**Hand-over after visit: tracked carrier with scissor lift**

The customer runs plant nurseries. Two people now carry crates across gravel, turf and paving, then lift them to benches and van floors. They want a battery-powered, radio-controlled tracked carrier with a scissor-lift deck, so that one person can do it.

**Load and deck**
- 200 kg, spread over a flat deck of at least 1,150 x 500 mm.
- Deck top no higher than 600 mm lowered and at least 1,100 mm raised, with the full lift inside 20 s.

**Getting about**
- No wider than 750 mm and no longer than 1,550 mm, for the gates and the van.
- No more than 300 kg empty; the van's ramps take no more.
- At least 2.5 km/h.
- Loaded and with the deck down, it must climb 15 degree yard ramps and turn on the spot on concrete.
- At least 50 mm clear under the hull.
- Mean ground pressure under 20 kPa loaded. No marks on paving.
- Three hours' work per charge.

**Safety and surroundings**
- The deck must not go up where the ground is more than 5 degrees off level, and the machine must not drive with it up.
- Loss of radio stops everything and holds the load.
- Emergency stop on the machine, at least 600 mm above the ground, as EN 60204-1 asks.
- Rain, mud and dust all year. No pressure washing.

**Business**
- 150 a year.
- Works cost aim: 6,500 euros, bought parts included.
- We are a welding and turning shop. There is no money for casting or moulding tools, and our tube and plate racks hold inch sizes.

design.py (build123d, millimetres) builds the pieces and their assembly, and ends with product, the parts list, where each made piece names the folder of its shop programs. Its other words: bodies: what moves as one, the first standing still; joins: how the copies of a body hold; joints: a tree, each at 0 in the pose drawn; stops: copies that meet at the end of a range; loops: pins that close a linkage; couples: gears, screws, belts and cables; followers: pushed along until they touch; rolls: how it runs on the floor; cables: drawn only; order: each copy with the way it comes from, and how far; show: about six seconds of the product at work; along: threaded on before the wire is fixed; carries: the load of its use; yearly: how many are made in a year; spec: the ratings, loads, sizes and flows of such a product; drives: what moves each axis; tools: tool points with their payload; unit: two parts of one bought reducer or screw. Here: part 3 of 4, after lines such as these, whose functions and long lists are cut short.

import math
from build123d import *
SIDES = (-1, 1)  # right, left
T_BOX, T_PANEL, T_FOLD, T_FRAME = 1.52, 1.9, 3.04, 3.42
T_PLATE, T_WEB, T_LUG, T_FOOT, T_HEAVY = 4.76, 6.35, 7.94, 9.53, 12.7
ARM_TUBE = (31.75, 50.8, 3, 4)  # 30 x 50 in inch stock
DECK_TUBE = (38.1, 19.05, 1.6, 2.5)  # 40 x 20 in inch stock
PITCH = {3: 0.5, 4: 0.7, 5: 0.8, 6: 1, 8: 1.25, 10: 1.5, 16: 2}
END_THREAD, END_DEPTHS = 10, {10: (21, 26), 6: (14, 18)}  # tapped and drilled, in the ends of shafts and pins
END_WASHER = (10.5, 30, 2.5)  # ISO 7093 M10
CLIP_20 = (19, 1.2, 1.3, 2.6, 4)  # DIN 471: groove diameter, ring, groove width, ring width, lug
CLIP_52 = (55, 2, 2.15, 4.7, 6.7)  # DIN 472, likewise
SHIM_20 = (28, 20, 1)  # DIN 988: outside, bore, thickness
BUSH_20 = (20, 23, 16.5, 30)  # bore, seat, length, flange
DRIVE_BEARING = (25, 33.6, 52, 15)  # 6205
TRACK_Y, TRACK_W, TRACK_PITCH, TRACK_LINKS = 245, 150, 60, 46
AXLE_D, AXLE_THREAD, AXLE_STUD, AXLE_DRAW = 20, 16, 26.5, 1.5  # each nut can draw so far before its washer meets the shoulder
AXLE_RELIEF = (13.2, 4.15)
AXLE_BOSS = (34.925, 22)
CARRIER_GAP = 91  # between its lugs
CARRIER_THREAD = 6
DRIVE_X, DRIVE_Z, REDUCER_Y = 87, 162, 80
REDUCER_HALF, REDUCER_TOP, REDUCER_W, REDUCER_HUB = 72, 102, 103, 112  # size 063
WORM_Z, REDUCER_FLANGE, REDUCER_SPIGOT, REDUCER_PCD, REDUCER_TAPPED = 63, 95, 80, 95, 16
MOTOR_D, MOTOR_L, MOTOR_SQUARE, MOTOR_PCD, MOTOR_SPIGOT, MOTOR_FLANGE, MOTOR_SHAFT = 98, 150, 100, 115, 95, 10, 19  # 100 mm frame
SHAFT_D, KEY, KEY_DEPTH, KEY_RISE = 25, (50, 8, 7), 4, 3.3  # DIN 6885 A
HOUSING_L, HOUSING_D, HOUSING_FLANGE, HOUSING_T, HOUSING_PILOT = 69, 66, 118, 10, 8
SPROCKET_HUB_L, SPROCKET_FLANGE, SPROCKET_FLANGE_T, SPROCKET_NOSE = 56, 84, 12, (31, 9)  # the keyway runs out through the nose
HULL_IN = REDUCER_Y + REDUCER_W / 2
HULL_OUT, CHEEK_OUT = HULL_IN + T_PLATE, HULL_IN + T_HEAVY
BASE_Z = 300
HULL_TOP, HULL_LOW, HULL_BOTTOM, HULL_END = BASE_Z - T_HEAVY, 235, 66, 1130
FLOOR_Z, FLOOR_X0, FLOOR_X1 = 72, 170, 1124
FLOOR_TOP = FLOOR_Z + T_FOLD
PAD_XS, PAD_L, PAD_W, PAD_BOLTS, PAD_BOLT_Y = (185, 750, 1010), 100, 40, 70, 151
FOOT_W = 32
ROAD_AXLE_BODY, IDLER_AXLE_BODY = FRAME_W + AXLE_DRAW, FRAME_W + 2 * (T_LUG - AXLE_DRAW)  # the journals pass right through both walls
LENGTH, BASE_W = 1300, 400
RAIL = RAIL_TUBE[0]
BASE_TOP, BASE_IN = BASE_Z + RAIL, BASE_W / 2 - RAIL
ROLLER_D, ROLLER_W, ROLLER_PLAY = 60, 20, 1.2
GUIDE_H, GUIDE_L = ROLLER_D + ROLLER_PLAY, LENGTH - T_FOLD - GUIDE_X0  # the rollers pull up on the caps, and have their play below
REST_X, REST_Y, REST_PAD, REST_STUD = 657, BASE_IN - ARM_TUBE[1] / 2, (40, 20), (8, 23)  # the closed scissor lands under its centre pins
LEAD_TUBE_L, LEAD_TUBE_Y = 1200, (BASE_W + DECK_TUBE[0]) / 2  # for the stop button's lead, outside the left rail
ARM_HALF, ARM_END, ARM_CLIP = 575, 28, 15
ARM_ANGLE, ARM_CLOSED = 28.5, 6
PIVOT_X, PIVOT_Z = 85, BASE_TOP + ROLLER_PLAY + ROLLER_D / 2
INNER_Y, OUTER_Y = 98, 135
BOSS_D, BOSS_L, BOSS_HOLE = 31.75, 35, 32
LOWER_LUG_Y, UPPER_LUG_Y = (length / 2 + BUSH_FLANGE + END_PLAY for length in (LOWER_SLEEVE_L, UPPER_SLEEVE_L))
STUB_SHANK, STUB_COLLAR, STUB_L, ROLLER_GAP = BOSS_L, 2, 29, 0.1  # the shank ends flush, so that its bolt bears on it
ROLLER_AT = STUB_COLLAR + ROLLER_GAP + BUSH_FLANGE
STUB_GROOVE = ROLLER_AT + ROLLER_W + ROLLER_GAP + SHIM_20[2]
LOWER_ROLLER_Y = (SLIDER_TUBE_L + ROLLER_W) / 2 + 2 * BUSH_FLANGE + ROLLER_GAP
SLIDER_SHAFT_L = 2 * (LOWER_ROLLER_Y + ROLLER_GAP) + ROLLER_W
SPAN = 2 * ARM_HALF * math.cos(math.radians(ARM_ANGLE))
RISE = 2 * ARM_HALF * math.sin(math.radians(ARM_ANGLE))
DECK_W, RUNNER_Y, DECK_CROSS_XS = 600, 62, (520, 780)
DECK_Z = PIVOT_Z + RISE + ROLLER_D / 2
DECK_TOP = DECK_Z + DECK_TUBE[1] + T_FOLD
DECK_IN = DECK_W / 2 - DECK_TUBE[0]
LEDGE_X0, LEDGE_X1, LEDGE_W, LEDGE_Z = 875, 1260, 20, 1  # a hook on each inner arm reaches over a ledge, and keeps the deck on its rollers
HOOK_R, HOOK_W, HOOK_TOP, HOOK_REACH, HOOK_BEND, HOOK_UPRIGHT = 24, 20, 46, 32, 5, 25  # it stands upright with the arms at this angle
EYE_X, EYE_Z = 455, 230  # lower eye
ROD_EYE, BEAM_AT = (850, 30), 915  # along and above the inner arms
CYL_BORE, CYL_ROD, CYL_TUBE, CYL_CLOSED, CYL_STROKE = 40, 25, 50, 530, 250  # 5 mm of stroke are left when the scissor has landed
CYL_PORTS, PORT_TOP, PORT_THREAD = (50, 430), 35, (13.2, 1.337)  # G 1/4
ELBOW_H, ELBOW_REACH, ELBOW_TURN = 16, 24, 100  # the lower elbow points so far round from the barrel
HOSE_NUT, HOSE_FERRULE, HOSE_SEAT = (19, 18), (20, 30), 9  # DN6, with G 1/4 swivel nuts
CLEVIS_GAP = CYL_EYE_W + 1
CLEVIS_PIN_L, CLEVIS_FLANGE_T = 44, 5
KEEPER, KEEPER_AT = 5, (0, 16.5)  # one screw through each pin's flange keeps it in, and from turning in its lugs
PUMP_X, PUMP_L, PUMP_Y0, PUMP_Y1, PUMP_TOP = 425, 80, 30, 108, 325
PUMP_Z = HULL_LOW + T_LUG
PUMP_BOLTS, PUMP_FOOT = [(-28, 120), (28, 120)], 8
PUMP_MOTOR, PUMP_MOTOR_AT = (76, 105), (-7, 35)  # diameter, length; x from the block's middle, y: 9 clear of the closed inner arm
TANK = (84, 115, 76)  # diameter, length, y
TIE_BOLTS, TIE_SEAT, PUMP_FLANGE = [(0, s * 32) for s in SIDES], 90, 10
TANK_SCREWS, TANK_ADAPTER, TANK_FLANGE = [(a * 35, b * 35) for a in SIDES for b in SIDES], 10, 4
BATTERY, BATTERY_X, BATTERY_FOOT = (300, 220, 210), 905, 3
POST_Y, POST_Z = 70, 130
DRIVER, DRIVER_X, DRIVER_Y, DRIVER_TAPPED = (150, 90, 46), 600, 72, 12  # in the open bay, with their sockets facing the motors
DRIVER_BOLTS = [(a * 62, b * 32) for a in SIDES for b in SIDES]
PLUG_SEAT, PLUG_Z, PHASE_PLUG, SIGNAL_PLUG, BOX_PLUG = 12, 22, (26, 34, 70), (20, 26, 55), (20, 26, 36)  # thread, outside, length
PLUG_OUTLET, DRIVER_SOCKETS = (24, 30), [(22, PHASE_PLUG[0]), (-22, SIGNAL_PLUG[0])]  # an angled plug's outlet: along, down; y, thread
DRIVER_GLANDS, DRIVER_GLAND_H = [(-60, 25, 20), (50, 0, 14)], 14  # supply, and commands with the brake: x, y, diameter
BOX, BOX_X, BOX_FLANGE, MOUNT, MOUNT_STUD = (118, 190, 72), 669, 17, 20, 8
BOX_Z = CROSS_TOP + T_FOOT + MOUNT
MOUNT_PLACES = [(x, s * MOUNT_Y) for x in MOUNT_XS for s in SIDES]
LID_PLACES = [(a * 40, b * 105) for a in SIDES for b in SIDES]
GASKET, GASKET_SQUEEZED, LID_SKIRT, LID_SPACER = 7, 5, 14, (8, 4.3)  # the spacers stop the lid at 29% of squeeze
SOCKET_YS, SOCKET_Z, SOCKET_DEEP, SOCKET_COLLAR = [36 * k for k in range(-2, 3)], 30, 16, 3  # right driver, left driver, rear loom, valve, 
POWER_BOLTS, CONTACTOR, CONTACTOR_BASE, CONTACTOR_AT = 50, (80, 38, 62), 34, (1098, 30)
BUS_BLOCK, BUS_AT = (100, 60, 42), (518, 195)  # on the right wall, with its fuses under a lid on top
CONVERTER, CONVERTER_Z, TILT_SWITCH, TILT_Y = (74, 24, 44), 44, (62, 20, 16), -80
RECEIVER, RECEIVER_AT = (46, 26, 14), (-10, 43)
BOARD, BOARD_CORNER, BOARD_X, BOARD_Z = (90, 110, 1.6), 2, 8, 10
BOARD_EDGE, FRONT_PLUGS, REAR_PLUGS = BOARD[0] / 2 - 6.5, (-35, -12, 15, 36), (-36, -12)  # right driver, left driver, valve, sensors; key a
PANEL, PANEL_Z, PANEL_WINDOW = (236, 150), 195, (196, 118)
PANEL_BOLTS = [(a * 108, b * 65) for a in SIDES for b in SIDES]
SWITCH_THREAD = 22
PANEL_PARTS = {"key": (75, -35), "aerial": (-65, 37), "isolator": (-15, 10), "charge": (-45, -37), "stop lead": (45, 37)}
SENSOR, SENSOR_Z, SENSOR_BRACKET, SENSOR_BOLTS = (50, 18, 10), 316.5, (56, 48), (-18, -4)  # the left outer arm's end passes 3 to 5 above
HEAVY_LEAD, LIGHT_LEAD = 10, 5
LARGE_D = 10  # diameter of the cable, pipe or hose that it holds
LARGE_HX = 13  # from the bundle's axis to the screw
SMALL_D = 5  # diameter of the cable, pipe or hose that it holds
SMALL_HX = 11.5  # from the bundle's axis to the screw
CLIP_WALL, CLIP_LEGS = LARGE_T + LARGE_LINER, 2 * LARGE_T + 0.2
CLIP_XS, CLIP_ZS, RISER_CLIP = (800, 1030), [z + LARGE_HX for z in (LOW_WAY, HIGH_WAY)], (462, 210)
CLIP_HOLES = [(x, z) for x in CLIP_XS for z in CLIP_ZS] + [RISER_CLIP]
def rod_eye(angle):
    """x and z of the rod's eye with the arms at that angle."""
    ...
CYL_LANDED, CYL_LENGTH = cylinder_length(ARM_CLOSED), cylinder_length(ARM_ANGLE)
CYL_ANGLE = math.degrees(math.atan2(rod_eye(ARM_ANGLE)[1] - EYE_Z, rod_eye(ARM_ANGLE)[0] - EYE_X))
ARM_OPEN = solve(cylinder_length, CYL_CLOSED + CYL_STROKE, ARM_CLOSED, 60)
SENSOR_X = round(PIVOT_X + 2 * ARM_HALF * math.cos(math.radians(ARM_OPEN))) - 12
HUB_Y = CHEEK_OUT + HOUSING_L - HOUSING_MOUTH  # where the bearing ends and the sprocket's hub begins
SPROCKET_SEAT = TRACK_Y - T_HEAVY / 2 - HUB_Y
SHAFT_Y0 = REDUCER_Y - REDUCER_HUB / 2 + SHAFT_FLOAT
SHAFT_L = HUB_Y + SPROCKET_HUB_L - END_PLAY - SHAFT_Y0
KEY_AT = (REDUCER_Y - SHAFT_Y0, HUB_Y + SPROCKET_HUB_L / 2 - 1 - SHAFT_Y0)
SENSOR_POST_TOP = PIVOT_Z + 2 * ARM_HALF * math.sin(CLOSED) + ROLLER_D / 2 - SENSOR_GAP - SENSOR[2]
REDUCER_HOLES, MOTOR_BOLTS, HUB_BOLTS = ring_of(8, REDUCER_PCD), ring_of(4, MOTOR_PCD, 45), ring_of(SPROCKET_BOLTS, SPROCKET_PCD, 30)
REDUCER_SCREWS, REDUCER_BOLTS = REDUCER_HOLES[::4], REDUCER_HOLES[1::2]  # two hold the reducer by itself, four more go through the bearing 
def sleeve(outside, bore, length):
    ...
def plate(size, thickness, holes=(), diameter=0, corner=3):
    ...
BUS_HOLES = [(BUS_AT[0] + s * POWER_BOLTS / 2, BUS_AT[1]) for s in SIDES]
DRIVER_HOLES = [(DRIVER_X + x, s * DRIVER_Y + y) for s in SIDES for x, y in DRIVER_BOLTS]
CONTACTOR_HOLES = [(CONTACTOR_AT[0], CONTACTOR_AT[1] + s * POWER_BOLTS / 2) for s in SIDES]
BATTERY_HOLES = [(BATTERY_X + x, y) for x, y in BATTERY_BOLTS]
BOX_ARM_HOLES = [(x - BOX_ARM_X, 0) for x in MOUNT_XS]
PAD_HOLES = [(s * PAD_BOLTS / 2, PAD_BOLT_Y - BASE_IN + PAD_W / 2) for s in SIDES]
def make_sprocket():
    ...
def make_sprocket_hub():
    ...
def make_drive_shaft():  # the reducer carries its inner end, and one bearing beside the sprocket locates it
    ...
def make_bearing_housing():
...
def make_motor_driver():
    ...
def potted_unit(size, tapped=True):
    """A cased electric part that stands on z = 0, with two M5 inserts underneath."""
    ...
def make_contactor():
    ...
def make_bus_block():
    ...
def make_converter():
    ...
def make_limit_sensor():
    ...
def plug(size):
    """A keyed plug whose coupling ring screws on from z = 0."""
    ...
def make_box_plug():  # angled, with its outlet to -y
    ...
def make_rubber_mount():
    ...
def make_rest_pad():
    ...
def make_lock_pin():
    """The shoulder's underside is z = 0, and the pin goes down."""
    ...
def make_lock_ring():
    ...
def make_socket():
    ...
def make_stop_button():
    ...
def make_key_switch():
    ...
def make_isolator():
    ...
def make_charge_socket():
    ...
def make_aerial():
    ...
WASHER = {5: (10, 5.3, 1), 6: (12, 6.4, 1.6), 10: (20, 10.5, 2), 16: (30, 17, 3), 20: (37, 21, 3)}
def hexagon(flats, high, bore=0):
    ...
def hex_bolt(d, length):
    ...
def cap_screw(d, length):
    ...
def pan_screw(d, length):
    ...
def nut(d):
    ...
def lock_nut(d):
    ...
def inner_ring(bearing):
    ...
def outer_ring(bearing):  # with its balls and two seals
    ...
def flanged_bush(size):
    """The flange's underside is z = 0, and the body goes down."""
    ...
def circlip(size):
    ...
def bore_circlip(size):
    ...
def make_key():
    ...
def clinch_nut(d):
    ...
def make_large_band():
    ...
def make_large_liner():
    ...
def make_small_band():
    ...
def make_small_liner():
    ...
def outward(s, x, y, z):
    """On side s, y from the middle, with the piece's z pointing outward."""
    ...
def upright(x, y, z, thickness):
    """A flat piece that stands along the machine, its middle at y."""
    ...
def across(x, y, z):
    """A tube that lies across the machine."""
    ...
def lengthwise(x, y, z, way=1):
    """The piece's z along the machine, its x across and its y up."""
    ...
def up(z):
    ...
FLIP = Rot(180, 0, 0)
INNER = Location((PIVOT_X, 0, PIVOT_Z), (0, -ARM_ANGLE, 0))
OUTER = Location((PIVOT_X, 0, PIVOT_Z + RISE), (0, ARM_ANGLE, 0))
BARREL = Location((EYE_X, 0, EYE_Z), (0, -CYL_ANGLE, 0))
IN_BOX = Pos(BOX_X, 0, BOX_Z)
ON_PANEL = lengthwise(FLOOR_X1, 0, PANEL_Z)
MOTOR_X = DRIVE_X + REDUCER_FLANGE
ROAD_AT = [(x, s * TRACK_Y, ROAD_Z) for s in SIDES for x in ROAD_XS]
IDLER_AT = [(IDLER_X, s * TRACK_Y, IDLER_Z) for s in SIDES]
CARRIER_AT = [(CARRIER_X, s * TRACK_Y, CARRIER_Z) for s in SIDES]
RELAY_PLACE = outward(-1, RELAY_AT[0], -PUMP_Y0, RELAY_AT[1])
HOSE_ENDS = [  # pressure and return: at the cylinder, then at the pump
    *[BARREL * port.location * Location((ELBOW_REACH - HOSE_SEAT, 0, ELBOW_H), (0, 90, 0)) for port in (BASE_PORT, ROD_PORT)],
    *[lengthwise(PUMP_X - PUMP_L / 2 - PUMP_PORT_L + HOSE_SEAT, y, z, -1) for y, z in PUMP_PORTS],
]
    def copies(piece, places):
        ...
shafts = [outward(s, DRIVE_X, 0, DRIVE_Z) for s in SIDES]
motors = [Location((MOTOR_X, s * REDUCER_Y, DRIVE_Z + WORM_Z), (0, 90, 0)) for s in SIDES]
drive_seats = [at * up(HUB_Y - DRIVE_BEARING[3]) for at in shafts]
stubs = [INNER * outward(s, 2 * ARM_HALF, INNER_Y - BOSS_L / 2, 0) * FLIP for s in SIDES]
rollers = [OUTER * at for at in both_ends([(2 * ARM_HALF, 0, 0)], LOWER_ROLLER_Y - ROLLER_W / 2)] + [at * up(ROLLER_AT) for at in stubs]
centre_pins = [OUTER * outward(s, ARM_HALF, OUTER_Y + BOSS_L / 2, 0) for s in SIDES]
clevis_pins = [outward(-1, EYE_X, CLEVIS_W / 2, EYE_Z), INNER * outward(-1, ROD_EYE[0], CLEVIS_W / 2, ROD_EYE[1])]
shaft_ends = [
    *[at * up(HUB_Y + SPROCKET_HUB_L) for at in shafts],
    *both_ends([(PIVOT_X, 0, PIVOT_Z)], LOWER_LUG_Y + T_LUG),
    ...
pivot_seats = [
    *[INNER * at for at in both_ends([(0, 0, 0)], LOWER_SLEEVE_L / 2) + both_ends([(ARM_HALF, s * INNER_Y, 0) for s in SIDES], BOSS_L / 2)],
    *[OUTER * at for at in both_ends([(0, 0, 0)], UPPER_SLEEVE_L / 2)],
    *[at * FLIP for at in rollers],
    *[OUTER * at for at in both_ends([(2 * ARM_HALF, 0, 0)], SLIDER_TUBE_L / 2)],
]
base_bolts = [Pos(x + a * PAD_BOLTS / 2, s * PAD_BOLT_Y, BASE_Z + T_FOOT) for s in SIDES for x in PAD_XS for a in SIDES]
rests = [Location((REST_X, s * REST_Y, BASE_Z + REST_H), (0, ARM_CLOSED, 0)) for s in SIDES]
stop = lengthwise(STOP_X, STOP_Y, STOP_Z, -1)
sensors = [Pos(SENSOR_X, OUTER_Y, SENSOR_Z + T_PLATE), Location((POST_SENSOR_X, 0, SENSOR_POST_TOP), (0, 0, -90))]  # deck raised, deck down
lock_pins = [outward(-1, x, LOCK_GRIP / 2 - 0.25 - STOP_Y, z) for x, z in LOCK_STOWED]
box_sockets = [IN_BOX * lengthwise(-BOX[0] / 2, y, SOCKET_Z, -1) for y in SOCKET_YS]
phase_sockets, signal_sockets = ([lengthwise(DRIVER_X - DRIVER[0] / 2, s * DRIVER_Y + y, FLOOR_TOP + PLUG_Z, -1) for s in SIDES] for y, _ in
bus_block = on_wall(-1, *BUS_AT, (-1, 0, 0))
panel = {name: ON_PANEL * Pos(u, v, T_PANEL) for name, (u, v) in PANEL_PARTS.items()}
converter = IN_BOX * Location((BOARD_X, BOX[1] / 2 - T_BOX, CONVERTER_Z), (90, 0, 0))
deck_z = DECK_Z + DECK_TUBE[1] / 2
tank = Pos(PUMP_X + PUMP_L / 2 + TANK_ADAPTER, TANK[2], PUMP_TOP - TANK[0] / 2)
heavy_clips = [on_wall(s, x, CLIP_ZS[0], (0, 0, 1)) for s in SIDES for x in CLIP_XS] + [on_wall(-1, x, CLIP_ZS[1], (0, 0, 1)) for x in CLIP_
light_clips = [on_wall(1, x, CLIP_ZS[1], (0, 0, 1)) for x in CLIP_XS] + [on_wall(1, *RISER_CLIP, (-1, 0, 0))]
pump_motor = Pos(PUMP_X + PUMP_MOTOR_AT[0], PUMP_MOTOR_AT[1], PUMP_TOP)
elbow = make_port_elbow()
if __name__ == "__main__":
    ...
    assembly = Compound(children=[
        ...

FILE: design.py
        *copies(make_motor_rotor(), motors),  # Motor rotor
        *copies(sleeve(*MOTOR_BEARING), [at * up(z) for at in motors for z in MOTOR_BEARING_AT]),  # Motor bearing
        *copies(make_brake_magnet(), [at * up(MOTOR_L) for at in motors]),  # Brake magnet
        *copies(make_brake_disc(), [at * up(MOTOR_L) for at in motors]),  # Brake disc
        *copies(make_brake_cover(), [at * up(MOTOR_L) for at in motors]),  # Brake cover
        *copies(cap_screw(8, 20), [at * Pos(u, v, MOTOR_FLANGE) for at in motors for u, v in MOTOR_BOLTS]),  # Motor screw
        *copies(make_drive_shaft(), [at * up(SHAFT_Y0) for at in shafts]),  # Drive shaft
        *copies(make_key(), [at * Location((SHAFT_D / 2 - KEY_DEPTH, 0, SHAFT_Y0 + z), (0, 90, 0)) for at in shafts for z in KEY_AT]),  # Key
        *copies(cap_screw(8, 25), [at * Pos(u, v, CHEEK_OUT) for at in shafts for u, v in REDUCER_SCREWS]),  # Reducer screw
        *copies(make_bearing_housing(), [at * up(CHEEK_OUT) for at in shafts]),  # Bearing housing
        *copies(outer_ring(DRIVE_BEARING), drive_seats),  # Drive bearing outer ring
        *copies(inner_ring(DRIVE_BEARING), drive_seats),  # Drive bearing inner ring
        *copies(bore_circlip(CLIP_52), [at * up(HUB_Y) for at in shafts]),  # Bore circlip
        *copies(hex_bolt(8, 35), [at * Pos(u, v, CHEEK_OUT + HOUSING_T) for at in shafts for u, v in REDUCER_BOLTS]),  # Housing bolt
        *copies(make_sprocket_hub(), [at * up(HUB_Y) for at in shafts]),  # Sprocket hub
        *copies(make_sprocket(), [at * up(HUB_Y + SPROCKET_SEAT) for at in shafts]),  # Sprocket
        *copies(hex_bolt(8, 25), [at * Pos(u, v, TRACK_Y + T_HEAVY / 2) for at in shafts for u, v in HUB_BOLTS]),  # Sprocket bolt
        *copies(sleeve(END_WASHER[1], END_WASHER[0], END_WASHER[2]), shaft_ends),  # End washer
        *copies(hex_bolt(10, 20), [at * up(END_WASHER[2]) for at in shaft_ends]),  # End bolt
        *copies(make_base_rail(), [Pos(LENGTH / 2, s * (BASE_W - RAIL) / 2, BASE_Z + RAIL / 2) for s in SIDES]),  # Base rail
        *copies(make_base_tie(), [across(x, 0, BASE_Z + RAIL / 2) for x in (RAIL / 2, PIVOT_X, LENGTH - RAIL / 2)]),  # Base tie
        *copies(make_roller_guide(), [upright(0, s * (BASE_W - T_WEB) / 2, BASE_TOP, T_WEB) for s in SIDES]),  # Roller guide
        *copies(make_guide_cap(), [Pos(GUIDE_MIDDLE, s * (BASE_W - RAIL) / 2, BASE_TOP + GUIDE_H) for s in SIDES]),  # Guide cap
        *copies(make_guide_end(), [lengthwise(LENGTH - T_FOLD, s * (BASE_W - RAIL) / 2, BASE_TOP + (GUIDE_H + T_LUG) / 2) for s in SIDES]),  # Guide end
        *copies(make_rest_post(), [Plane(origin=(REST_X, s * REST_Y, BASE_Z), x_dir=(0, 0, 1), z_dir=(0, 1, 0)).location for s in SIDES]),  # Rest post
        *copies(make_rest_cap(), rests),  # Rest cap
        *copies(make_rest_pad(), [at * up(T_LUG) for at in rests]),  # Rest pad
        stop * make_stop_bracket(),  # Stop bracket-1
        Pos(LEAD_TUBE_L / 2, LEAD_TUBE_Y, BASE_Z + RAIL / 2) * make_lead_tube(),  # Lead tube-1
        *copies(make_lock_pin(), lock_pins),  # Lock pin
        *copies(make_lock_ring(), lock_pins),  # Lock ring
        *copies(make_base_foot(), [Location((x, s * (BASE_IN - FOOT_W / 2), BASE_Z), 90 - 90 * s) for s in SIDES for x in PAD_XS]),  # Base foot
        *copies(make_base_lug(), [upright(PIVOT_X, s * (LOWER_LUG_Y + T_LUG / 2), PIVOT_Z, T_LUG) for s in SIDES]),  # Base lug
        Pos(SENSOR_X, BASE_IN - SENSOR_BRACKET[1] / 2, SENSOR_Z) * make_sensor_bracket(),  # Sensor bracket-1
        Pos(LENGTH - RAIL, 0, SENSOR_POST_TOP) * make_sensor_post(),  # Sensor post-1
        *copies(make_limit_sensor(), sensors),  # Limit sensor
        *copies(cap_screw(4, 12), [at * Pos(u, 0, SENSOR[2] - 4) for at in sensors for u in SENSOR_BOLTS]),  # Sensor screw
        *copies(sleeve(*WASHER[10]), base_bolts),  # Base washer
        *copies(hex_bolt(10, 25), [at * up(WASHER[10][2]) for at in base_bolts]),  # Base bolt
        *copies(make_arm(), [frame * Pos(ARM_HALF, s * y, 0) for frame, y in ((INNER, INNER_Y), (OUTER, OUTER_Y)) for s in SIDES]),  # Arm
        *copies(make_arm_boss(), [frame * outward(s, x, y, 0) for frame, x, y in ((INNER, ARM_HALF, INNER_Y), (INNER, 2 * ARM_HALF, INNER_Y), (OUTER, ARM_HALF, OUTER_Y)) for s in SIDES]),  # Arm boss
        INNER * outward(1, 0, 0, 0) * make_lower_sleeve(),  # Lower sleeve-1
        OUTER * outward(1, 0, 0, 0) * make_upper_sleeve(),  # Upper sleeve-1
        OUTER * outward(1, 2 * ARM_HALF, 0, 0) * make_slider_tube(),  # Slider tube-1
        INNER * across(BEAM_AT, 0, 0) * Rot(90, 0, 0) * make_lift_beam(),  # Lift beam-1
        *copies(make_rod_lug(), [INNER * upright(ROD_EYE[0], s * (CLEVIS_GAP + T_LUG) / 2, ROD_EYE[1], T_LUG) for s in SIDES]),  # Rod lug
        *copies(flanged_bush(BUSH_20), pivot_seats),  # Pivot bush
        outward(1, PIVOT_X, -LOWER_LUG_Y - T_LUG, PIVOT_Z) * make_lower_shaft(),  # Lower shaft-1
        outward(1, PIVOT_X, -UPPER_LUG_Y - T_LUG, PIVOT_Z + RISE) * make_upper_shaft(),  # Upper shaft-1
        outward(1, PIVOT_X + SPAN, -SLIDER_SHAFT_L / 2, PIVOT_Z) * make_slider_shaft(),  # Slider shaft-1
        *copies(make_centre_pin(), centre_pins),  # Centre pin
        *copies(make_roller_stub(), stubs),  # Roller stub
        *copies(make_slider_roller(), [at * up(ROLLER_W / 2) for at in rollers]),  # Slider roller
        *copies(sleeve(*SHIM_20), [at * up(STUB_GROOVE - SHIM_20[2]) for at in stubs]),  # Roller shim
        *copies(make_deck_hook(), [INNER * Location((2 * ARM_HALF, 0, 0), (0, HOOK_UPRIGHT, 0)) * Plane(origin=(0, s * (INNER_Y + ARM_TUBE[0] / 2 + T_PLATE), 0), x_dir=(s, 0, 0), z_dir=(0, -s, 0)).location for s in SIDES]),  # Deck hook
        *copies(make_clevis_pin(), clevis_pins),  # Clevis pin
        *copies(cap_screw(KEEPER, 12), [at * Pos(*KEEPER_AT, CLEVIS_FLANGE_T) for at in clevis_pins]),  # Keeper screw
        *copies(circlip(CLIP_20), [at * up(STUB_GROOVE) for at in stubs]),  # Circlip
        Pos(LENGTH / 2, 0, DECK_TOP - T_FOLD) * make_deck_sheet(),  # Deck sheet-1
        *copies(make_deck_side(), [Location((LENGTH / 2, s * (DECK_W - DECK_TUBE[0]) / 2, deck_z), 90 + 90 * s) for s in SIDES]),  # Deck side
        *copies(make_deck_end(), [Location(((LENGTH + s * (LENGTH - DECK_TUBE[0])) / 2, 0, deck_z), 90 * s) for s in SIDES]),  # Deck end
        *copies(make_deck_runner(), [Pos(LENGTH / 2, s * RUNNER_Y, deck_z) for s in SIDES]),  # Deck runner
        *copies(make_deck_ledge(), [Pos((LEDGE_X0 + LEDGE_X1) / 2, s * (RUNNER_Y + (DECK_TUBE[0] + LEDGE_W) / 2), DECK_Z + LEDGE_Z) for s in SIDES]),  # Deck ledge
        *copies(make_deck_rib(), [across(x, s * (DECK_IN + RUNNER_Y + DECK_TUBE[0] / 2) / 2, deck_z) for s in SIDES for x in (PIVOT_X, *DECK_CROSS_XS)]),  # Deck rib
        *copies(make_deck_link(), [across(x, 0, deck_z) for x in DECK_CROSS_XS]),  # Deck link
        *copies(make_deck_lug(), [upright(PIVOT_X, s * (UPPER_LUG_Y + T_LUG / 2), PIVOT_Z + RISE, T_LUG) for s in SIDES]),  # Deck lug
        BARREL * make_cylinder_barrel(),  # Cylinder barrel-1
        BARREL * Pos(CYL_LENGTH - CYL_CLOSED, 0, 0) * make_cylinder_rod(),  # Cylinder rod-1
        BARREL * BASE_PORT.location * elbow,  # Burst valve-1
        BARREL * ROD_PORT.location * elbow,  # Return elbow-1
        *copies(make_hose_end(), HOSE_ENDS),  # Hose end
        Pos(PUMP_X, 0, PUMP_Z) * make_pump_manifold(),  # Pump manifold-1
        pump_motor * make_pump_motor(),  # Pump motor-1
        *copies(cap_screw(5, 100), [pump_motor * Pos(x, y, TIE_SEAT) for x, y in TIE_BOLTS]),  # Tie bolt
        tank * make_oil_tank(),  # Oil tank-1
        *copies(cap_screw(5, 12), [tank * lengthwise(TANK_FLANGE, y, z) for y, z in TANK_SCREWS]),  # Tank screw
        RELAY_PLACE * make_pump_relay(),  # Pump relay-1
        outward(1, PUMP_X, PUMP_Y1, VALVE_Z) * make_lowering_valve(),  # Lowering valve-1
        *copies(hex_bolt(8, 16), [Pos(PUMP_X + x, y, PUMP_Z + PUMP_FOOT) for x, y in PUMP_BOLTS]),  # Pump bolt
        Pos(BATTERY_X, 0, FLOOR_TOP) * make_battery(),  # Battery-1
        lengthwise(BATTERY_X + BATTERY[0] / 2 + 4, POST_Y, FLOOR_TOP + POST_Z) * make_battery_fuse(),  # Battery fuse-1
        lengthwise(BATTERY_X + BATTERY[0] / 2 + 4, -POST_Y, FLOOR_TOP + POST_Z) * nut(8),  # Terminal nut-1
        *copies(hex_bolt(8, 20), [Pos(x, y, FLOOR_Z) * FLIP for x, y in BATTERY_HOLES]),  # Battery bolt
        *copies(lock_nut(8), [Pos(x, y, FLOOR_TOP + BATTERY_FOOT) for x, y in BATTERY_HOLES]),  # Battery nut
        *copies(make_motor_driver(), [Pos(DRIVER_X, s * DRIVER_Y, FLOOR_TOP) for s in SIDES]),  # Motor driver
        *copies(cap_screw(5, 12), [Pos(x, y, FLOOR_Z) * FLIP for x, y in DRIVER_HOLES]),  # Driver screw
        *copies(plug(PHASE_PLUG), phase_sockets),  # Phase plug
        *copies(plug(SIGNAL_PLUG), signal_sockets + [panel["stop lead"] * up(SOCKET_COLLAR)]),  # Signal plug
        IN_BOX * make_box(),  # Box-1

        IN_BOX * up(BOX[2] + (GASKET_SQUEEZED - GASKET) / 2) * make_lid_gasket(),  # Lid gasket-1
        *copies(sleeve(*LID_SPACER, GASKET_SQUEEZED), [IN_BOX * Pos(x, y, BOX[2]) for x, y in LID_PLACES]),  # Lid spacer
        *copies(plate((BOX_CORNER, BOX_CORNER), BOX[2], corner=0), [IN_BOX * Pos(a * (BOX[0] - BOX_CORNER) / 2, b * (BOX[1] - BOX_CORNER) / 2) for a in SIDES for b in SIDES]),  # Corner seal
        IN_BOX * up(BOX[2] + GASKET_SQUEEZED) * make_box_lid(),  # Box lid-1
        *copies(clinch_nut(4), [IN_BOX * Pos(x, y, BOX[2] - T_BOX) * FLIP for x, y in LID_PLACES]),  # Clinch nut
        *copies(cap_screw(4, 12), [IN_BOX * Pos(x, y, BOX[2] + GASKET_SQUEEZED + T_BOX) for x, y in LID_PLACES]),  # Lid screw
        *copies(make_rubber_mount(), [IN_BOX * Pos(x, y, -MOUNT) for x, y in MOUNT_PLACES]),  # Rubber mount
        *copies(sleeve(*WASHER[6]), [IN_BOX * Pos(x, y, T_BOX) for x, y in MOUNT_PLACES]),  # Mount washer
        *copies(cap_screw(6, 8), [IN_BOX * Pos(x, y, T_BOX + WASHER[6][2]) for x, y in MOUNT_PLACES]),  # Mount screw
        *copies(make_socket(), box_sockets + [panel["stop lead"]]),  # Socket
        *copies(make_box_plug(), [at * up(SOCKET_COLLAR) for at in box_sockets]),  # Box plug
        *copies(sleeve(STANDOFF_D, 3, BOARD_Z), [IN_BOX * Pos(x, y, 0) for x, y in STANDOFF_PLACES]),  # Standoff
        IN_BOX * Pos(BOARD_X, 0, BOARD_Z) * make_control_board(),  # Control board-1
        *copies(pan_screw(3, 6), [IN_BOX * Pos(x, y, BOARD_Z + BOARD[2]) for x, y in STANDOFF_PLACES]),  # Board screw
        across(*CONTACTOR_AT, FLOOR_TOP) * make_contactor(),  # Contactor-1
        bus_block * make_bus_block(),  # Bus block-1
        *copies(cap_screw(5, 12), [Pos(x, y, FLOOR_Z) * FLIP for x, y in CONTACTOR_HOLES] + [outward(-1, x, HULL_OUT, z) for x, z in BUS_HOLES]),  # Block screw
        converter * make_converter(),  # Converter-1
        IN_BOX * Pos(BOARD_X, TILT_Y, T_BOX) * potted_unit(TILT_SWITCH),  # Tilt switch-1
        ON_PANEL * Pos(*RECEIVER_AT) * FLIP * potted_unit(RECEIVER, tapped=False),  # Receiver-1
        *copies(pan_screw(5, 8), [IN_BOX * Pos(x, y, 0) * FLIP for x, y in TILT_HOLES] + [converter * Pos(s * POWER_BOLTS / 2, 0, -T_BOX) * FLIP for s in SIDES]),  # Unit screw
        *copies(clinch_nut(5), [ON_PANEL * Pos(u, v, -T_FOLD) * FLIP for u, v in PANEL_BOLTS]),  # Hull nut
        *copies(make_large_band(), [at * Pos(-LARGE_HX, 0) for at in heavy_clips]),  # Large clip band
        *copies(make_large_liner(), [at * Pos(-LARGE_HX, 0) for at in heavy_clips]),  # Large clip liner
        *copies(make_small_band(), [at * Pos(-SMALL_HX, 0) for at in light_clips]),  # Small clip band
        *copies(make_small_liner(), [at * Pos(-SMALL_HX, 0) for at in light_clips]),  # Small clip liner
        *copies(sleeve(*WASHER[5]), [at * up(CLIP_LEGS) for at in heavy_clips + light_clips]),  # Clip washer
        *copies(cap_screw(5, 8), [at * up(CLIP_LEGS + WASHER[5][2]) for at in heavy_clips + light_clips]),  # Clip screw
        ON_PANEL * make_switch_panel(),  # Switch panel-1
        *copies(pan_screw(5, 8), [ON_PANEL * Pos(u, v, T_PANEL) for u, v in PANEL_BOLTS]),  # Panel screw
        stop * make_stop_button(),  # Stop button-1
        panel["key"] * make_key_switch(),  # Key switch-1
        panel["aerial"] * make_aerial(),  # Aerial-1
        panel["isolator"] * make_isolator(),  # Isolator-1
        panel["charge"] * make_charge_socket(),  # Charge socket-1
        *copies(hexagon(27, 6, SWITCH_THREAD), [at * up(-wall) * FLIP for places, wall in ((panel.values(), T_PANEL), (box_sockets, T_BOX), ([stop], T_FOLD)) for at in places]),  # Panel nut
    ])


# ---------------------------------------------------------------- the product

X, Y, Z = (1, 0, 0), (0, 1, 0), (0, 0, 1)
NX, NY, NZ = (-1, 0, 0), (0, -1, 0), (0, 0, -1)
SIDE_NAMES = ("right", "left")
STEEL, SHAFT_STEEL, FREE_STEEL = "mild steel S235", "steel C45", "free-cutting steel 11SMnPb30"
BLACK, ZINC, GOLD, BLACK_ZINC = "black paint", "zinc steel", "#c9ab5c zinc steel", "#2e2f31 zinc steel"


def n(name, *numbers):
    return [f"{name}-{k}" for k in numbers]


def every(name, count, first=1):
    return n(name, *range(first, first + count))


def pair(name, k):
    return n(name, 2 * k - 1, 2 * k)


def thread(d, start, end, male=False, pitch=None):
    return {"male": male, "d": d, "pitch": pitch or PITCH[d], "from": list(start), "to": list(end)}


def through(d, places, thickness, z=0):
    return [thread(d, (x, y, z + thickness), (x, y, z)) for x, y in places]


def end_thread(z, way, d=END_THREAD):
    return thread(d, (0, 0, z), (0, 0, z + way * END_DEPTHS[d][0]))


def port_thread(start, end, male=False):
    return thread(PORT_THREAD[0], start, end, male, PORT_THREAD[1])


def axle_threads(journal):
    return [thread(AXLE_THREAD, (0, 0, s * (journal / 2 + AXLE_STUD)), (0, 0, s * (journal / 2 + AXLE_RELIEF[1])), True) for s in SIDES]


def plug_thread(size):
    return [thread(size[0], (0, 0, 0), (0, 0, PLUG_SEAT), pitch=1)]


def made(name, material, finish, threads=None):
    return {name: {"folder": name.lower().replace(" ", "_"), "material": material, "finish": finish, **({"threads": threads} if threads else {})}}


def unit(name, material, finish, grams, threads=None):
    return {"bought": name, "material": material, "finish": finish, "grams": grams, **({"threads": threads} if threads else {})}


REDUCER = "worm gearbox size 063, 20:1, hollow shaft 25 mm, with lip seals"
MOTOR = "brushless motor 48 V 1300 W, 2000 rpm, 6.2 N m at 31 A, peak 18 N m at 90 A, with Hall sensors, 24 V spring-applied brake 4 N m and flying leads"
CYLINDER = "hydraulic cylinder 40/25 x 250, 530 closed, made to order with a stop tube, bushed eye ends for 20 mm pins, 180 bar"
POWER_UNIT = "hydraulic power unit 48 V 800 W, 1.1 l/min, relief 110 bar, with check valve, 24 V lowering valve and compensated lowering throttle"
LOCK_PIN = "detent pin 12 x 80 with ring, stainless, 68 kN double shear"
LARGE_CLIP, SMALL_CLIP = (f"P-clip {d} mm, band 12 wide, rubber-lined steel, M5" for d in (LARGE_D, SMALL_D))
PANEL_THREAD = [thread(SWITCH_THREAD, (0, 0, 0), (0, 0, -13), True, 1.5)]
ELBOW_THREADS = [port_thread((0, 0, 0), (0, 0, -10), True), port_thread((ELBOW_REACH, 0, ELBOW_H), (ELBOW_REACH - HOSE_SEAT - 2, 0, ELBOW_H), True)]
INSERTS = [thread(5, (s * POWER_BOLTS / 2, 0, 0), (s * POWER_BOLTS / 2, 0, 10)) for s in SIDES]
LINED = "mild steel strip with sintered bronze and PTFE lining"

PIECES = {
    **{key: value for name in (
        "Drive cheek", "Drive tie", "Cross tube", "Track frame", "Left track frame", "Fork cheek", "Fork web", "Tension plate", "Carrier lug",
        "Base rail", "Base tie", "Roller guide", "Guide cap", "Guide end", "Base foot", "Base lug", "Rest post", "Stop bracket", "Lead tube",
        "Arm", "Arm boss", "Lower sleeve", "Upper sleeve", "Slider tube", "Lift beam", "Deck hook",
        "Deck sheet", "Deck side", "Deck end", "Deck runner", "Deck ledge", "Deck rib", "Deck link", "Deck lug", "Switch panel",
    ) for key, value in made(name, STEEL, BLACK).items()},
    **made("Hull floor", STEEL, BLACK),
    **made("Hull side", STEEL, BLACK, through(5, CLIP_HOLES, T_PLATE)),
    **made("Barrel lug", STEEL, BLACK, through(KEEPER, [KEEPER_AT], T_LUG)),
    **made("Rod lug", STEEL, BLACK, through(KEEPER, [KEEPER_AT], T_LUG)),
    **made("Axle boss", STEEL, BLACK, through(AXLE_THREAD, [(0, 0)], AXLE_BOSS[1])),
    **made("Box arm", STEEL, BLACK, through(6, BOX_ARM_HOLES, T_FOOT)),
    **made("Rest cap", STEEL, BLACK, through(REST_STUD[0], [(0, 0)], T_LUG)),
    **made("Mount pad", STEEL, BLACK, through(10, PAD_HOLES, T_HEAVY)),
    **made("Pump shelf", STEEL, BLACK, through(8, PUMP_BOLTS, T_LUG, HULL_LOW)),
    **made("Sensor bracket", STEEL, BLACK, through(4, SENSOR_HOLES, T_PLATE)),
    **made("Sensor post", STEEL, BLACK, through(4, POST_SENSOR_HOLES, T_PLATE, -T_PLATE)),
    **made("Wheel hub", STEEL, GOLD),
    "Idler hub": {"folder": "wheel_hub", "material": STEEL, "finish": BLACK_ZINC},
    **made("Road dish", STEEL, GOLD),
    **made("Idler dish", STEEL, BLACK_ZINC),
    **made("Bearing spacer", STEEL, ZINC),
    **made("Road spacer", STEEL, ZINC),
    **made("Idler spacer", STEEL, ZINC),
    **made("Tension eye", STEEL, BLACK_ZINC),
    **made("Wheel axle", SHAFT_STEEL, ZINC, axle_threads(ROAD_AXLE_BODY)),
    **made("Idler axle", SHAFT_STEEL, ZINC, axle_threads(IDLER_AXLE_BODY)),
    **made("Carrier roller", FREE_STEEL, GOLD),
    **made("Carrier axle", SHAFT_STEEL, ZINC, [end_thread(0, 1, CARRIER_THREAD), end_thread(CARRIER_GAP, -1, CARRIER_THREAD)]),
    **made("Drive shaft", "alloy steel 42CrMo4", "blackened steel", [end_thread(SHAFT_L, -1)]),
    **made("Bearing housing", "aluminium 6061-T6", "black anodised aluminium"),
    **made("Sprocket hub", SHAFT_STEEL, GOLD, through(8, HUB_BOLTS, SPROCKET_FLANGE_T, SPROCKET_SEAT - SPROCKET_FLANGE_T)),
    **made("Sprocket", "wear steel 450 HB", "#6b5632 zinc steel"),
    **made("Lower shaft", SHAFT_STEEL, ZINC, [end_thread(0, 1), end_thread(2 * (LOWER_LUG_Y + T_LUG), -1)]),
    **made("Upper shaft", SHAFT_STEEL, ZINC, [end_thread(0, 1), end_thread(2 * (UPPER_LUG_Y + T_LUG), -1)]),
    **made("Slider shaft", SHAFT_STEEL, ZINC, [end_thread(0, 1), end_thread(SLIDER_SHAFT_L, -1)]),
    **made("Centre pin", SHAFT_STEEL, "blackened steel", [end_thread(-CENTRE_PIN_L, 1)]),
    **made("Roller stub", SHAFT_STEEL, ZINC, [end_thread(-STUB_SHANK, 1)]),
    **made("Slider roller", SHAFT_STEEL, BLACK_ZINC),
    **made("Clevis pin", "alloy steel 42CrMo4", BLACK_ZINC),
    **made("Box", "steel DC01", "grey paint"),
    **made("Box lid", "steel DC01", "grey paint"),
    **made("Lid gasket", "foam", "black foam"),
    **made("Control board", "FR4", "green"),
    "Track": unit("endless rubber track 150 x 60 x 46, with steel cords and forged cores", "rubber NR", "#2b2d30 rubber", 13000),
    "Reducer case": unit(REDUCER, "aluminium A380", "aluminium", 2900,
                         [thread(8, (u, s * REDUCER_W / 2, v), (u, s * (REDUCER_W / 2 - REDUCER_TAPPED), v)) for s in SIDES for u, v in REDUCER_HOLES]
                         + [thread(8, (REDUCER_FLANGE, u, WORM_Z + v), (REDUCER_FLANGE - MOTOR_FLANGE, u, WORM_Z + v)) for u, v in MOTOR_BOLTS]),
    "Reducer cap": unit(REDUCER, "rubber NBR", "#8e9db0 rubber", 20),
    "Reducer output bearing": unit(REDUCER, "bearing steel", "bright steel", 190),
    "Reducer worm bearing": unit(REDUCER, "bearing steel", "bright steel", 70),
    "Reducer wheel": unit(REDUCER, "phosphor bronze", "bronze", 1950),
    "Reducer worm": unit(REDUCER, "case-hardened steel", "bright steel", 700),
    "Motor housing": unit(MOTOR, "aluminium", "aluminium", 1050),
    "Motor stator": unit(MOTOR, "electrical steel", "copper", 2900),
    "Motor rotor": unit(MOTOR, "steel", "bright steel", 1650),
    "Motor bearing": unit(MOTOR, "bearing steel", "bright steel", 105),
    "Brake magnet": unit(MOTOR, "steel", ZINC, 900),
    "Brake disc": unit(MOTOR, "steel", "blackened steel", 80),
    "Brake cover": unit(MOTOR, "aluminium", BLACK, 110),
    "Cylinder barrel": unit(CYLINDER, "steel", BLACK, 4300, [port_thread(port.origin, port.offset(-12).origin) for port in (BASE_PORT, ROD_PORT)]),
    "Cylinder rod": unit(CYLINDER, "steel, hard chromed", "chrome", 2200),
    "Burst valve": unit("hose-burst valve G 1/4, elbow type", "steel", ZINC, 85, ELBOW_THREADS),
    "Return elbow": unit("hydraulic elbow fitting G 1/4", "steel", ZINC, 75, ELBOW_THREADS),
    "Hose end": unit("crimped hose end DN6 with G 1/4 swivel nut", "steel", BLACK_ZINC, 77, [port_thread((0, 0, 0), (0, 0, HOSE_SEAT))]),
    "Rest pad": unit("polyurethane buffer 40 x 20 with stud M8 x 23, 90 Shore A, 8 kN", "TPU", "black rubber", 50, [thread(REST_STUD[0], (0, 0, 0), (0, 0, -REST_STUD[1]), True)]),
    "Lock pin": unit(LOCK_PIN, "stainless steel 304", "stainless steel", 92),
    "Lock ring": unit(LOCK_PIN, "stainless steel 304", "stainless steel", 3),
    "Pump manifold": unit(POWER_UNIT, "aluminium", "aluminium", 1700,
                          through(5, [(PUMP_MOTOR_AT[0] + x, PUMP_MOTOR_AT[1] + y) for x, y in TIE_BOLTS], PUMP_FLANGE, PUMP_TOP - PUMP_Z - PUMP_FLANGE)
                          + [port_thread(*[(-PUMP_L / 2 - x, y, z - PUMP_Z) for x in (PUMP_PORT_L, 6)], True) for y, z in PUMP_PORTS]
                          + [thread(5, *[(PUMP_L / 2 + x, TANK[2] + y, PUMP_TOP - PUMP_Z - TANK[0] / 2 + z) for x in (TANK_ADAPTER, 0)]) for y, z in TANK_SCREWS]),
    "Pump motor": unit(POWER_UNIT, "steel", BLACK, 2500),
    "Oil tank": unit(POWER_UNIT, "HDPE", "white plastic", 600),
    "Pump relay": unit(POWER_UNIT, "PA6", "#b5482a plastic", 150),
    "Lowering valve": unit(POWER_UNIT, "steel", "black plastic", 200),
    "Battery": unit("LiFePO4 battery pack 48 V 50 Ah, with BMS protection for 100 A and 150 A peak, thermistor and a fused charging port", "steel", "#3a3c38 paint", 23000,
                    [thread(8, (BATTERY[0] / 2 + 4, s * POST_Y, POST_Z), (BATTERY[0] / 2 + 16, s * POST_Y, POST_Z), True) for s in SIDES]),
    "Battery fuse": unit("terminal fuse 58 V 125 A for an M8 post", "PA6", "red plastic", 40, [thread(8, (0, 0, 0), (0, 0, 14))]),
    "Motor driver": unit("brushless motor driver 48 V, 50 A and 100 A peak in the phases, with supply current limit, Hall input and flying supply leads, sealed", "aluminium", "aluminium", 1100,
                         [thread(5, (x, y, 0), (x, y, DRIVER_TAPPED)) for x, y in DRIVER_BOLTS]
                         + [thread(d, (-DRIVER[0] / 2 - PLUG_SEAT, y, PLUG_Z), (-DRIVER[0] / 2, y, PLUG_Z), True, 1) for y, d in DRIVER_SOCKETS]),
    "Phase plug": unit("sealed keyed plug, 3 poles, 50 A and 100 A peak, on the motor's lead", "PA6", "black plastic", 70, plug_thread(PHASE_PLUG)),
    "Signal plug": unit("sealed keyed plug, 12 poles, 60 V 5 A", "PA6", "black plastic", 25, plug_thread(SIGNAL_PLUG)),
    "Box plug": unit("sealed keyed angled plug, 12 poles, 60 V 5 A, one each of codings A to E", "PA6", "black plastic", 28, plug_thread(BOX_PLUG)),
    "Socket": unit("sealed keyed panel socket, 12 poles, 60 V 5 A, for a 22 mm hole, coded to suit its plug", "PA6", "black plastic", 18,
                   [*PANEL_THREAD, thread(SIGNAL_PLUG[0], (0, 0, SOCKET_COLLAR + PLUG_SEAT), (0, 0, SOCKET_COLLAR), True, 1)]),
    "Contactor": unit("sealed main contactor 48 V 150 A, 24 V coil, with precharge resistor, return stud and a tap with a 5 A fuse", "PA6-GF30", "black plastic", 420, INSERTS),
    "Bus block": unit("sealed two-pole distribution block 58 V 150 A with bolt-down fuses, 2 x 50 A and 30 A", "PA6-GF30", "black plastic", 330, INSERTS),
    "Converter": unit("DC converter 48 V to 24 V, 120 W, potted", "aluminium", "aluminium", 200, INSERTS),
    "Tilt switch": unit("two-axis tilt switch 24 V, PNP, on within 5 degrees of level, potted", "PBT-GF30", "black plastic", 35, INSERTS),
    "Receiver": unit("sealed radio receiver 2.4 GHz, 5 V, serial output with fail-safe, on its adhesive pad", "ABS", "black plastic", 15),
    "Limit sensor": unit("flat inductive proximity sensor 24 V, PNP, 8 mm range", "PBT-GF30", "black plastic", 20),
    "Stop button": unit("sealed emergency stop button 22 mm, 24 V 3 A, 2 NC", "PA6", "red plastic", 55, PANEL_THREAD),
    "Key switch": unit("sealed key switch 22 mm, 48 V 5 A", "zinc", "chrome", 70, PANEL_THREAD),
    "Aerial": unit("panel aerial 2.4 GHz for a 22 mm hole", "TPE", "black plastic", 30, PANEL_THREAD),
    "Isolator": unit("battery isolator switch 48 V 200 A for a 22 mm hole", "PA6", "red plastic", 60, PANEL_THREAD),
    "Charge socket": unit("charging socket 58 V 15 A with cap, for a 22 mm hole", "PA6", "black plastic", 30, PANEL_THREAD),
    "Panel nut": unit("panel nut M22 x 1.5", "brass", "nickel", 12, [thread(SWITCH_THREAD, (0, 0, 0), (0, 0, 6), pitch=1.5)]),
    "Rubber mount": unit("rubber buffer mount 20 x 20 M6, stud 8 mm and tapped hole", "steel and rubber", "black rubber", 20,
                         [thread(6, (0, 0, 0), (0, 0, -MOUNT_STUD), True), thread(6, (0, 0, MOUNT), (0, 0, MOUNT - 6))]),
    "Large clip band": unit(LARGE_CLIP, "zinc steel", ZINC, 5.4),
    "Large clip liner": {**unit(LARGE_CLIP, "rubber", "black rubber", 1.1), "flexible": True},
    "Small clip band": unit(SMALL_CLIP, "zinc steel", ZINC, 4.2),
    "Small clip liner": {**unit(SMALL_CLIP, "rubber", "black rubber", 0.6), "flexible": True},
    "Lid spacer": unit("round spacer M4 x 5, bore 4.3, outside 8, nylon", "PA6", "white plastic", 0.2),
    "Corner seal": unit("bead of polyurethane sealant", "rubber", "grey rubber", 1.6),
    "Pivot bush": unit("flanged composite bush 20 x 23 x 16.5, flange 30", LINED, "bronze", 16),
    "Carrier bush": unit("flanged composite bush 12 x 14 x 12, flange 20", LINED, "bronze", 5),
    "Circlip": unit("shaft circlip DIN 471 20 x 1.2, groove 19 x 1.3", "spring steel", "blackened spring steel", 1.3),
    "Bore circlip": unit("bore circlip DIN 472 52 x 2, groove 55 x 2.15", "spring steel", "blackened spring steel", 8.8),
    "Roller shim": unit("shim ring 20 x 28 x 1, steel, DIN 988", "steel strip, cold rolled", "blackened steel", 2.4),
    "Tension screw": {"bought": "ROD M10x80", "finish": "blackened steel"},  # unplated, and welded to its eye
    "Tension nut": {"bought": "ISO4032 M10", "finish": BLACK_ZINC},
    "Key": unit("parallel key DIN6885 A 8 x 7 x 50, steel C45", "steel C45", "bright steel", 21),
    "End washer": unit("large or penny washer ISO7093 M10, 30 x 2.5, zinc steel", "mild steel", ZINC, 12),
    **{name: {"bought": size, "finish": "bright steel" if size.startswith("BEARING") else ZINC} for name, size in {
        "Wheel bearing outer ring": "BEARING 6204", "Wheel bearing inner ring": "BEARING 6204", "Drive bearing outer ring": "BEARING 6205", "Drive bearing inner ring": "BEARING 6205",
        "Journal washer": "ISO7089 M20", "Axle washer": "ISO7089 M16", "Axle nut": "ISO7040 M16", "Motor screw": "ISO4762 M8x20", "Reducer screw": "ISO4762 M8x25", "Block screw": "ISO4762 M5x12",
        "Housing bolt": "ISO4017 M8x35", "Sprocket bolt": "ISO4017 M8x25", "End bolt": "ISO4017 M10x20", "Base washer": "ISO7089 M10", "Base bolt": "ISO4017 M10x25",
        "Sensor screw": "ISO4762 M4x12", "Pump bolt": "ISO4017 M8x16", "Battery bolt": "ISO4017 M8x20", "Battery nut": "ISO7040 M8", "Terminal nut": "ISO4032 M8", "Driver screw": "ISO4762 M5x12",
        "Clinch nut": "CLINCH M4", "Hull nut": "CLINCH M5", "Clip screw": "ISO4762 M5x8", "Clip washer": "ISO7089 M5", "Lid screw": "ISO4762 M4x12", "Mount screw": "ISO4762 M6x8", "Mount washer": "ISO7089 M6", "Standoff": "STANDOFF M3x10",
        "Carrier screw": "ISO4762 M6x16", "Keeper screw": "ISO4762 M5x12", "Tie bolt": "ISO4762 M5x100", "Tank screw": "ISO4762 M5x12", "Board screw": "ISO7045 M3x6", "Unit screw": "ISO7045 M5x8", "Panel screw": "ISO7045 M5x8",
    }.items()},
}


def wheel_hub(k):
    return f"Wheel hub-{k}" if k <= 6 else f"Idler hub-{k - 6}"


def dishes(k):
    return pair("Road dish", k) if k <= 6 else pair("Idler dish", k - 6)


def spacers(k):
    return pair("Road spacer", k) if k <= 6 else pair("Idler spacer", k - 6)


def end_fixing(*numbers):
    return n("End washer", *numbers) + n("End bolt", *numbers)


WHEEL_NAMES = [f"{side} road wheel {k}" for side in SIDE_NAMES for k in (1, 2, 3)] + [f"{side} idler" for side in SIDE_NAMES]
ROLLER_NAMES = [f"{side} {level} roller" for level in ("lower", "upper") for side in SIDE_NAMES]
DECK_FRAME = every("Deck side", 2) + every("Deck end", 2) + every("Deck runner", 2) + every("Deck rib", 6) + every("Deck link", 2)
TRACK_FRAMES = ["Track frame-1", "Left track frame-1"]

BODIES = {
    "chassis": ["Hull floor-1"],
    **{f"{side} sprocket": [f"Sprocket-{k}", f"Sprocket hub-{k}", f"Drive shaft-{k}", f"Reducer wheel-{k}", *pair("Key", k), f"Drive bearing inner ring-{k}",
                            *every("Sprocket bolt", 6, 6 * k - 5), *end_fixing(k)] for k, side in enumerate(SIDE_NAMES, 1)},
    **{f"{side} rotor": [f"Motor rotor-{k}", f"Reducer worm-{k}", f"Brake disc-{k}"] for k, side in enumerate(SIDE_NAMES, 1)},
    **{name: [wheel_hub(k), *dishes(k), *pair("Wheel bearing outer ring", k)] for k, name in enumerate(WHEEL_NAMES, 1)},
    **{f"{side} carrier": [f"Carrier roller-{k}", *pair("Carrier bush", k)] for k, side in enumerate(SIDE_NAMES, 1)},
    "inner arms": [*n("Arm", 1, 2), *every("Arm boss", 4), "Lower sleeve-1", "Lift beam-1", *every("Rod lug", 2), *every("Deck hook", 2), *every("Pivot bush", 6), *every("Roller stub", 2),
                   *every("Roller shim", 2), *every("Circlip", 2), "Clevis pin-2", "Keeper screw-2", *end_fixing(9, 10)],
    "outer arms": [*n("Arm", 3, 4), *n("Arm boss", 5, 6), "Upper sleeve-1", "Slider tube-1", "Slider shaft-1", *n("Pivot bush", 7, 8, 13, 14), *every("Centre pin", 2), *end_fixing(7, 8, 11, 12)],
    "deck": ["Deck sheet-1", *DECK_FRAME, *every("Deck ledge", 2), *every("Deck lug", 2), "Upper shaft-1", *end_fixing(5, 6)],
    **{name: [f"Slider roller-{k}", f"Pivot bush-{k + 8}"] for k, name in enumerate(ROLLER_NAMES, 1)},
    "barrel": ["Cylinder barrel-1", "Burst valve-1", "Return elbow-1", *every("Hose end", 2)],
    "rod": ["Cylinder rod-1"],
}


def joined(how, first, others):
    return [[a, b, how] for a in first for b in others]


def each_to_each(how, first, others):
    return [[a, b, how] for a, b in zip(first, others)]


# All welds are MAG fillets and butts; the deck's sheet and ledges, the roller guides and their caps are stitched. Weldments are coated before anything is pressed or screwed into them.
JOINS = [
    *joined("weld", every("Hull side", 2), ["Hull floor-1", *every("Cross tube", 2)]),
    *joined("weld", every("Drive cheek", 2), ["Hull floor-1", "Drive tie-1"]),
    ["Drive tie-1", "Hull floor-1", "weld"],
    *joined("weld", TRACK_FRAMES, every("Cross tube", 2)),
    *joined("weld", ["Cross tube-1"], [*every("Barrel lug", 2), "Pump shelf-1"]),
    *joined("weld", ["Cross tube-2"], every("Box arm", 2)),
    ["Hull side-2", "Pump shelf-1", "weld"],
    *[join for k in (1, 2) for join in (
        *joined("weld", [TRACK_FRAMES[k - 1]], [*pair("Tension plate", k), *every("Axle boss", 3, 3 * k - 2), *pair("Carrier lug", k), *pair("Fork cheek", k)]),
        *joined("weld", n("Fork web", k), [TRACK_FRAMES[k - 1], *pair("Fork cheek", k)]),
        *joined("weld", n("Drive cheek", k), [f"Hull side-{k}", f"Mount pad-{3 * k - 2}"]),
        *joined("weld", n("Hull side", k), every("Mount pad", 2, 3 * k - 1)),
        *joined("weld", n("Base rail", k), [*every("Base tie", 3), f"Roller guide-{k}", f"Rest post-{k}", *every("Base foot", 3, 3 * k - 2)]),
        *joined("weld", n("Roller guide", k), n("Guide cap", k)),
        *joined("weld", n("Guide end", k), [f"Roller guide-{k}", f"Guide cap-{k}"]),
        *joined("weld", n("Rest post", k), n("Rest cap", k)),
        *joined("weld", n("Base lug", k), n("Base tie", 1, 2)),
        *joined("weld", n("Arm", k), ["Lower sleeve-1", "Lift beam-1", f"Deck hook-{k}", *n("Arm boss", k, k + 2)]),
        *joined("weld", n("Arm", k + 2), ["Upper sleeve-1", "Slider tube-1", f"Arm boss-{k + 4}"]),
        *joined("weld", n("Rod lug", k), ["Lift beam-1"]),
        *joined("weld", n("Deck side", k) + n("Deck runner", k), every("Deck end", 2) + every("Deck rib", 3, 3 * k - 2)),
        *joined("weld", n("Deck runner", k), [*every("Deck link", 2), f"Deck ledge-{k}"]),
        *joined("weld", n("Deck lug", k), ["Deck end-1", f"Deck rib-{3 * k - 2}"]),
        *joined("press", n("Carrier roller", k), pair("Carrier bush", k)),
        [f"Bearing housing-{k}", f"Drive bearing outer ring-{k}", "press"],
        [f"Drive shaft-{k}", f"Drive bearing inner ring-{k}", "press"],
        [f"Bearing housing-{k}", f"Bore circlip-{k}", "snap"],
        *joined("press", n("Arm boss", k), pair("Pivot bush", k + 1)),
    )],
    *joined("weld", ["Base rail-2"], ["Sensor bracket-1", "Lead tube-1"]),
    ["Base tie-3", "Sensor post-1", "weld"],
    ["Base tie-1", "Stop bracket-1", "weld"],
    *each_to_each("weld", every("Tension eye", 4), every("Tension screw", 4)),
    *joined("weld", ["Deck sheet-1"], DECK_FRAME),
    *[join for k in range(1, 9) for join in (*joined("weld", [wheel_hub(k)], dishes(k)), *joined("press", [wheel_hub(k)], pair("Wheel bearing outer ring", k)))],
    *joined("press", ["Lower sleeve-1"], n("Pivot bush", 1, 2)),
    *joined("press", ["Upper sleeve-1"], n("Pivot bush", 7, 8)),
    *each_to_each("press", every("Slider roller", 4), every("Pivot bush", 4, 9)),
    *joined("press", ["Slider tube-1"], n("Pivot bush", 13, 14)),
    *each_to_each("press", n("Arm boss", 3, 4), every("Roller stub", 2)),
    *each_to_each("press", n("Arm boss", 5, 6), every("Centre pin", 2)),
    *joined("press", ["Box-1"], every("Clinch nut", 4) + every("Standoff", 4)),
    *each_to_each("snap", every("Roller stub", 2), every("Circlip", 2)),
    *joined("snap", ["Stop bracket-1"], every("Lock pin", 2)),
    *joined("press", ["Hull floor-1"], every("Hull nut", 4)),
    *joined("glue", ["Box-1"], every("Corner seal", 4)),
    ["Switch panel-1", "Receiver-1", "glue"],
    *each_to_each("glue", every("Drive shaft", 2), every("End bolt", 2)),  # every screw in a tapped hole has thread glue; only those that the motors turn are listed
]


def hinge(name, on, at, axis=Y, moves=None, **more):
    return {"name": name, "type": "hinge", "on": on, "moves": moves or name, "at": list(at), "axis": list(axis), **more}


SWING = [ARM_CLOSED - ARM_ANGLE, ARM_OPEN - ARM_ANGLE]
STROKE = [CYL_LANDED - CYL_LENGTH, CYL_CLOSED + CYL_STROKE - CYL_LENGTH]
ALONG_CYLINDER = [math.cos(math.radians(CYL_ANGLE)), 0, math.sin(math.radians(CYL_ANGLE))]
ROD_EYE_AT = [rod_eye(ARM_ANGLE)[0], 0, rod_eye(ARM_ANGLE)[1]]
UPPER_ROLLER_Y = INNER_Y - BOSS_L / 2 - ROLLER_AT - ROLLER_W / 2

JOINTS = [
    *[hinge(f"{side} drive", "chassis", (DRIVE_X, s * TRACK_Y, DRIVE_Z), moves=f"{side} sprocket") for s, side in zip(SIDES, SIDE_NAMES)],
    *[hinge(f"{side} rotor", "chassis", (MOTOR_X, s * REDUCER_Y, DRIVE_Z + WORM_Z), X) for s, side in zip(SIDES, SIDE_NAMES)],
    *[hinge(name, "chassis", at) for name, at in zip(WHEEL_NAMES, ROAD_AT + IDLER_AT)],  # each idler's axle is also set over 50 mm in its slots, and then clamped
    *[hinge(f"{side} carrier", "chassis", at) for side, at in zip(SIDE_NAMES, CARRIER_AT)],
    hinge("lower pivot", "chassis", (PIVOT_X, 0, PIVOT_Z), NY, "inner arms", range=SWING),
    hinge("centre pivot", "inner arms", (PIVOT_X + SPAN / 2, 0, PIVOT_Z + RISE / 2), Y, "outer arms", range=[2 * a for a in SWING]),
    hinge("upper pivot", "outer arms", (PIVOT_X, 0, PIVOT_Z + RISE), NY, "deck", range=SWING),
    *[hinge(name, "outer arms", (PIVOT_X + SPAN, s * LOWER_ROLLER_Y, PIVOT_Z)) for s, name in zip(SIDES, ROLLER_NAMES[:2])],
    *[hinge(name, "inner arms", (PIVOT_X + SPAN, s * UPPER_ROLLER_Y, PIVOT_Z + RISE)) for s, name in zip(SIDES, ROLLER_NAMES[2:])],
    hinge("cylinder eye", "chassis", (EYE_X, 0, EYE_Z), NY, "barrel"),
    {"name": "lift", "type": "slide", "on": "barrel", "moves": "rod", "at": ROD_EYE_AT, "axis": ALONG_CYLINDER, "range": STROKE},
]


def lead(d, finish, *corners):
    """A cable on the chassis through these corners, each rounded to a little over three diameters."""
    points = [Vector(*c) for c in corners]
    ways = [(b - a).normalized() for a, b in zip(points, points[1:])]
    stations = [(points[0], ways[0])]
    for corner, before, after in zip(points[1:], ways, ways[1:]):
        reach = 3.1 * d * math.tan(math.radians(before.get_angle(after)) / 2)
        stations += [(corner - before * reach, before), (corner + after * reach, after)]
    stations.append((points[-1], ways[-1]))
    return {"d": d, "finish": finish, "through": [["chassis", list(at), list(way)] for at, way in stations]}


def on_barrel(at, way):
    return ["barrel", list((BARREL * Pos(*at)).position), list((BARREL * Pos(*way)).position - BARREL.position)]


def hose_mouth(k, body, way):
    """Where the hose leaves (1) or enters (-1) that ferrule."""
    end = HOSE_ENDS[k]
    return [body, list((end * up(HOSE_END_L)).position), list(((end * up(1)).position - end.position) * way)]


def hose_loop(x, y, z, port):
    """Half a circle that begins there and swings out over the motors, to end in line with that port."""
    over = Vector(0, *port) - Vector(0, y, z)
    return [["chassis", [x, y, z], NX], ["chassis", list(Vector(x - over.length / 2, y, z) + over / 2), list(over.normalized())], ["chassis", [x, *port], X]]


def in_box(x, y, z):
    return BOX_X + x, y, BOX_Z + z


BATTERY_REAR, RISER_X, ON_BOARD = BATTERY_X + BATTERY[0] / 2, RISER_CLIP[0] + SMALL_HX, BOARD_Z + BOARD[2]
HEAVY_WAY, LIGHT_WAY = (HULL_IN - d / 2 - CLIP_WALL for d in (HEAVY_LEAD, LIGHT_LEAD))
SENSOR_WAY, SENSOR_MID = CLIP_ZS[1] - SMALL_HX, SENSOR_Z + T_PLATE + SENSOR[2] / 2
OUTLET_X, OUTLET_Z, SOCKET_BACK = BOX_X - BOX[0] / 2 - SOCKET_COLLAR - PLUG_OUTLET[0], BOX_Z + SOCKET_Z - PLUG_OUTLET[1], SOCKET_DEEP - BOX[0] / 2
DRIVER_FRONT, DRIVER_TOP, PLUG_WAY = DRIVER_X - DRIVER[0] / 2, FLOOR_TOP + DRIVER[2] + DRIVER_GLAND_H, FLOOR_TOP + PLUG_Z
SUPPLY_X, COMMAND_X = (DRIVER_X + x for x, *_ in DRIVER_GLANDS)
PHASE_X, HALL_X, MOTOR_LOW = *(MOTOR_X + x for x, _ in MOTOR_GLANDS), DRIVE_Z + WORM_Z - MOTOR_GLAND_R
BUS_FRONT, BUS_REAR, BUS_LOW, BUS_FACE = BUS_AT[0] - BUS_BLOCK[0] / 2, BUS_AT[0] + BUS_BLOCK[0] / 2, BUS_AT[1] - BUS_BLOCK[1] / 2, BUS_BLOCK[2] - HULL_IN
CONTACTOR_X, CONTACTOR_Y, CONTACTOR_TOP = *CONTACTOR_AT, FLOOR_TOP + CONTACTOR_BASE
PANEL_FACE, BARREL_R = FLOOR_X1 + T_PANEL, (SWITCH_THREAD - 3) / 2
(KEY_Y, KEY_Z), (AERIAL_Y, AERIAL_Z), (ISOLATOR_Y, ISOLATOR_Z), (CHARGE_Y, CHARGE_Z), (STOP_LEAD_Y, STOP_LEAD_Z) = ((y, PANEL_Z + z) for y, z in PANEL_PARTS.values())
FRONT_ROW, REAR_ROW = (BOARD_X + s * BOARD_EDGE for s in SIDES)
RELAY_X, RELAY_Z, RELAY_STUDS = *RELAY_AT, PUMP_Y0 - RELAY[1] - 4
RED, SLEEVED = "red rubber", "black rubber"
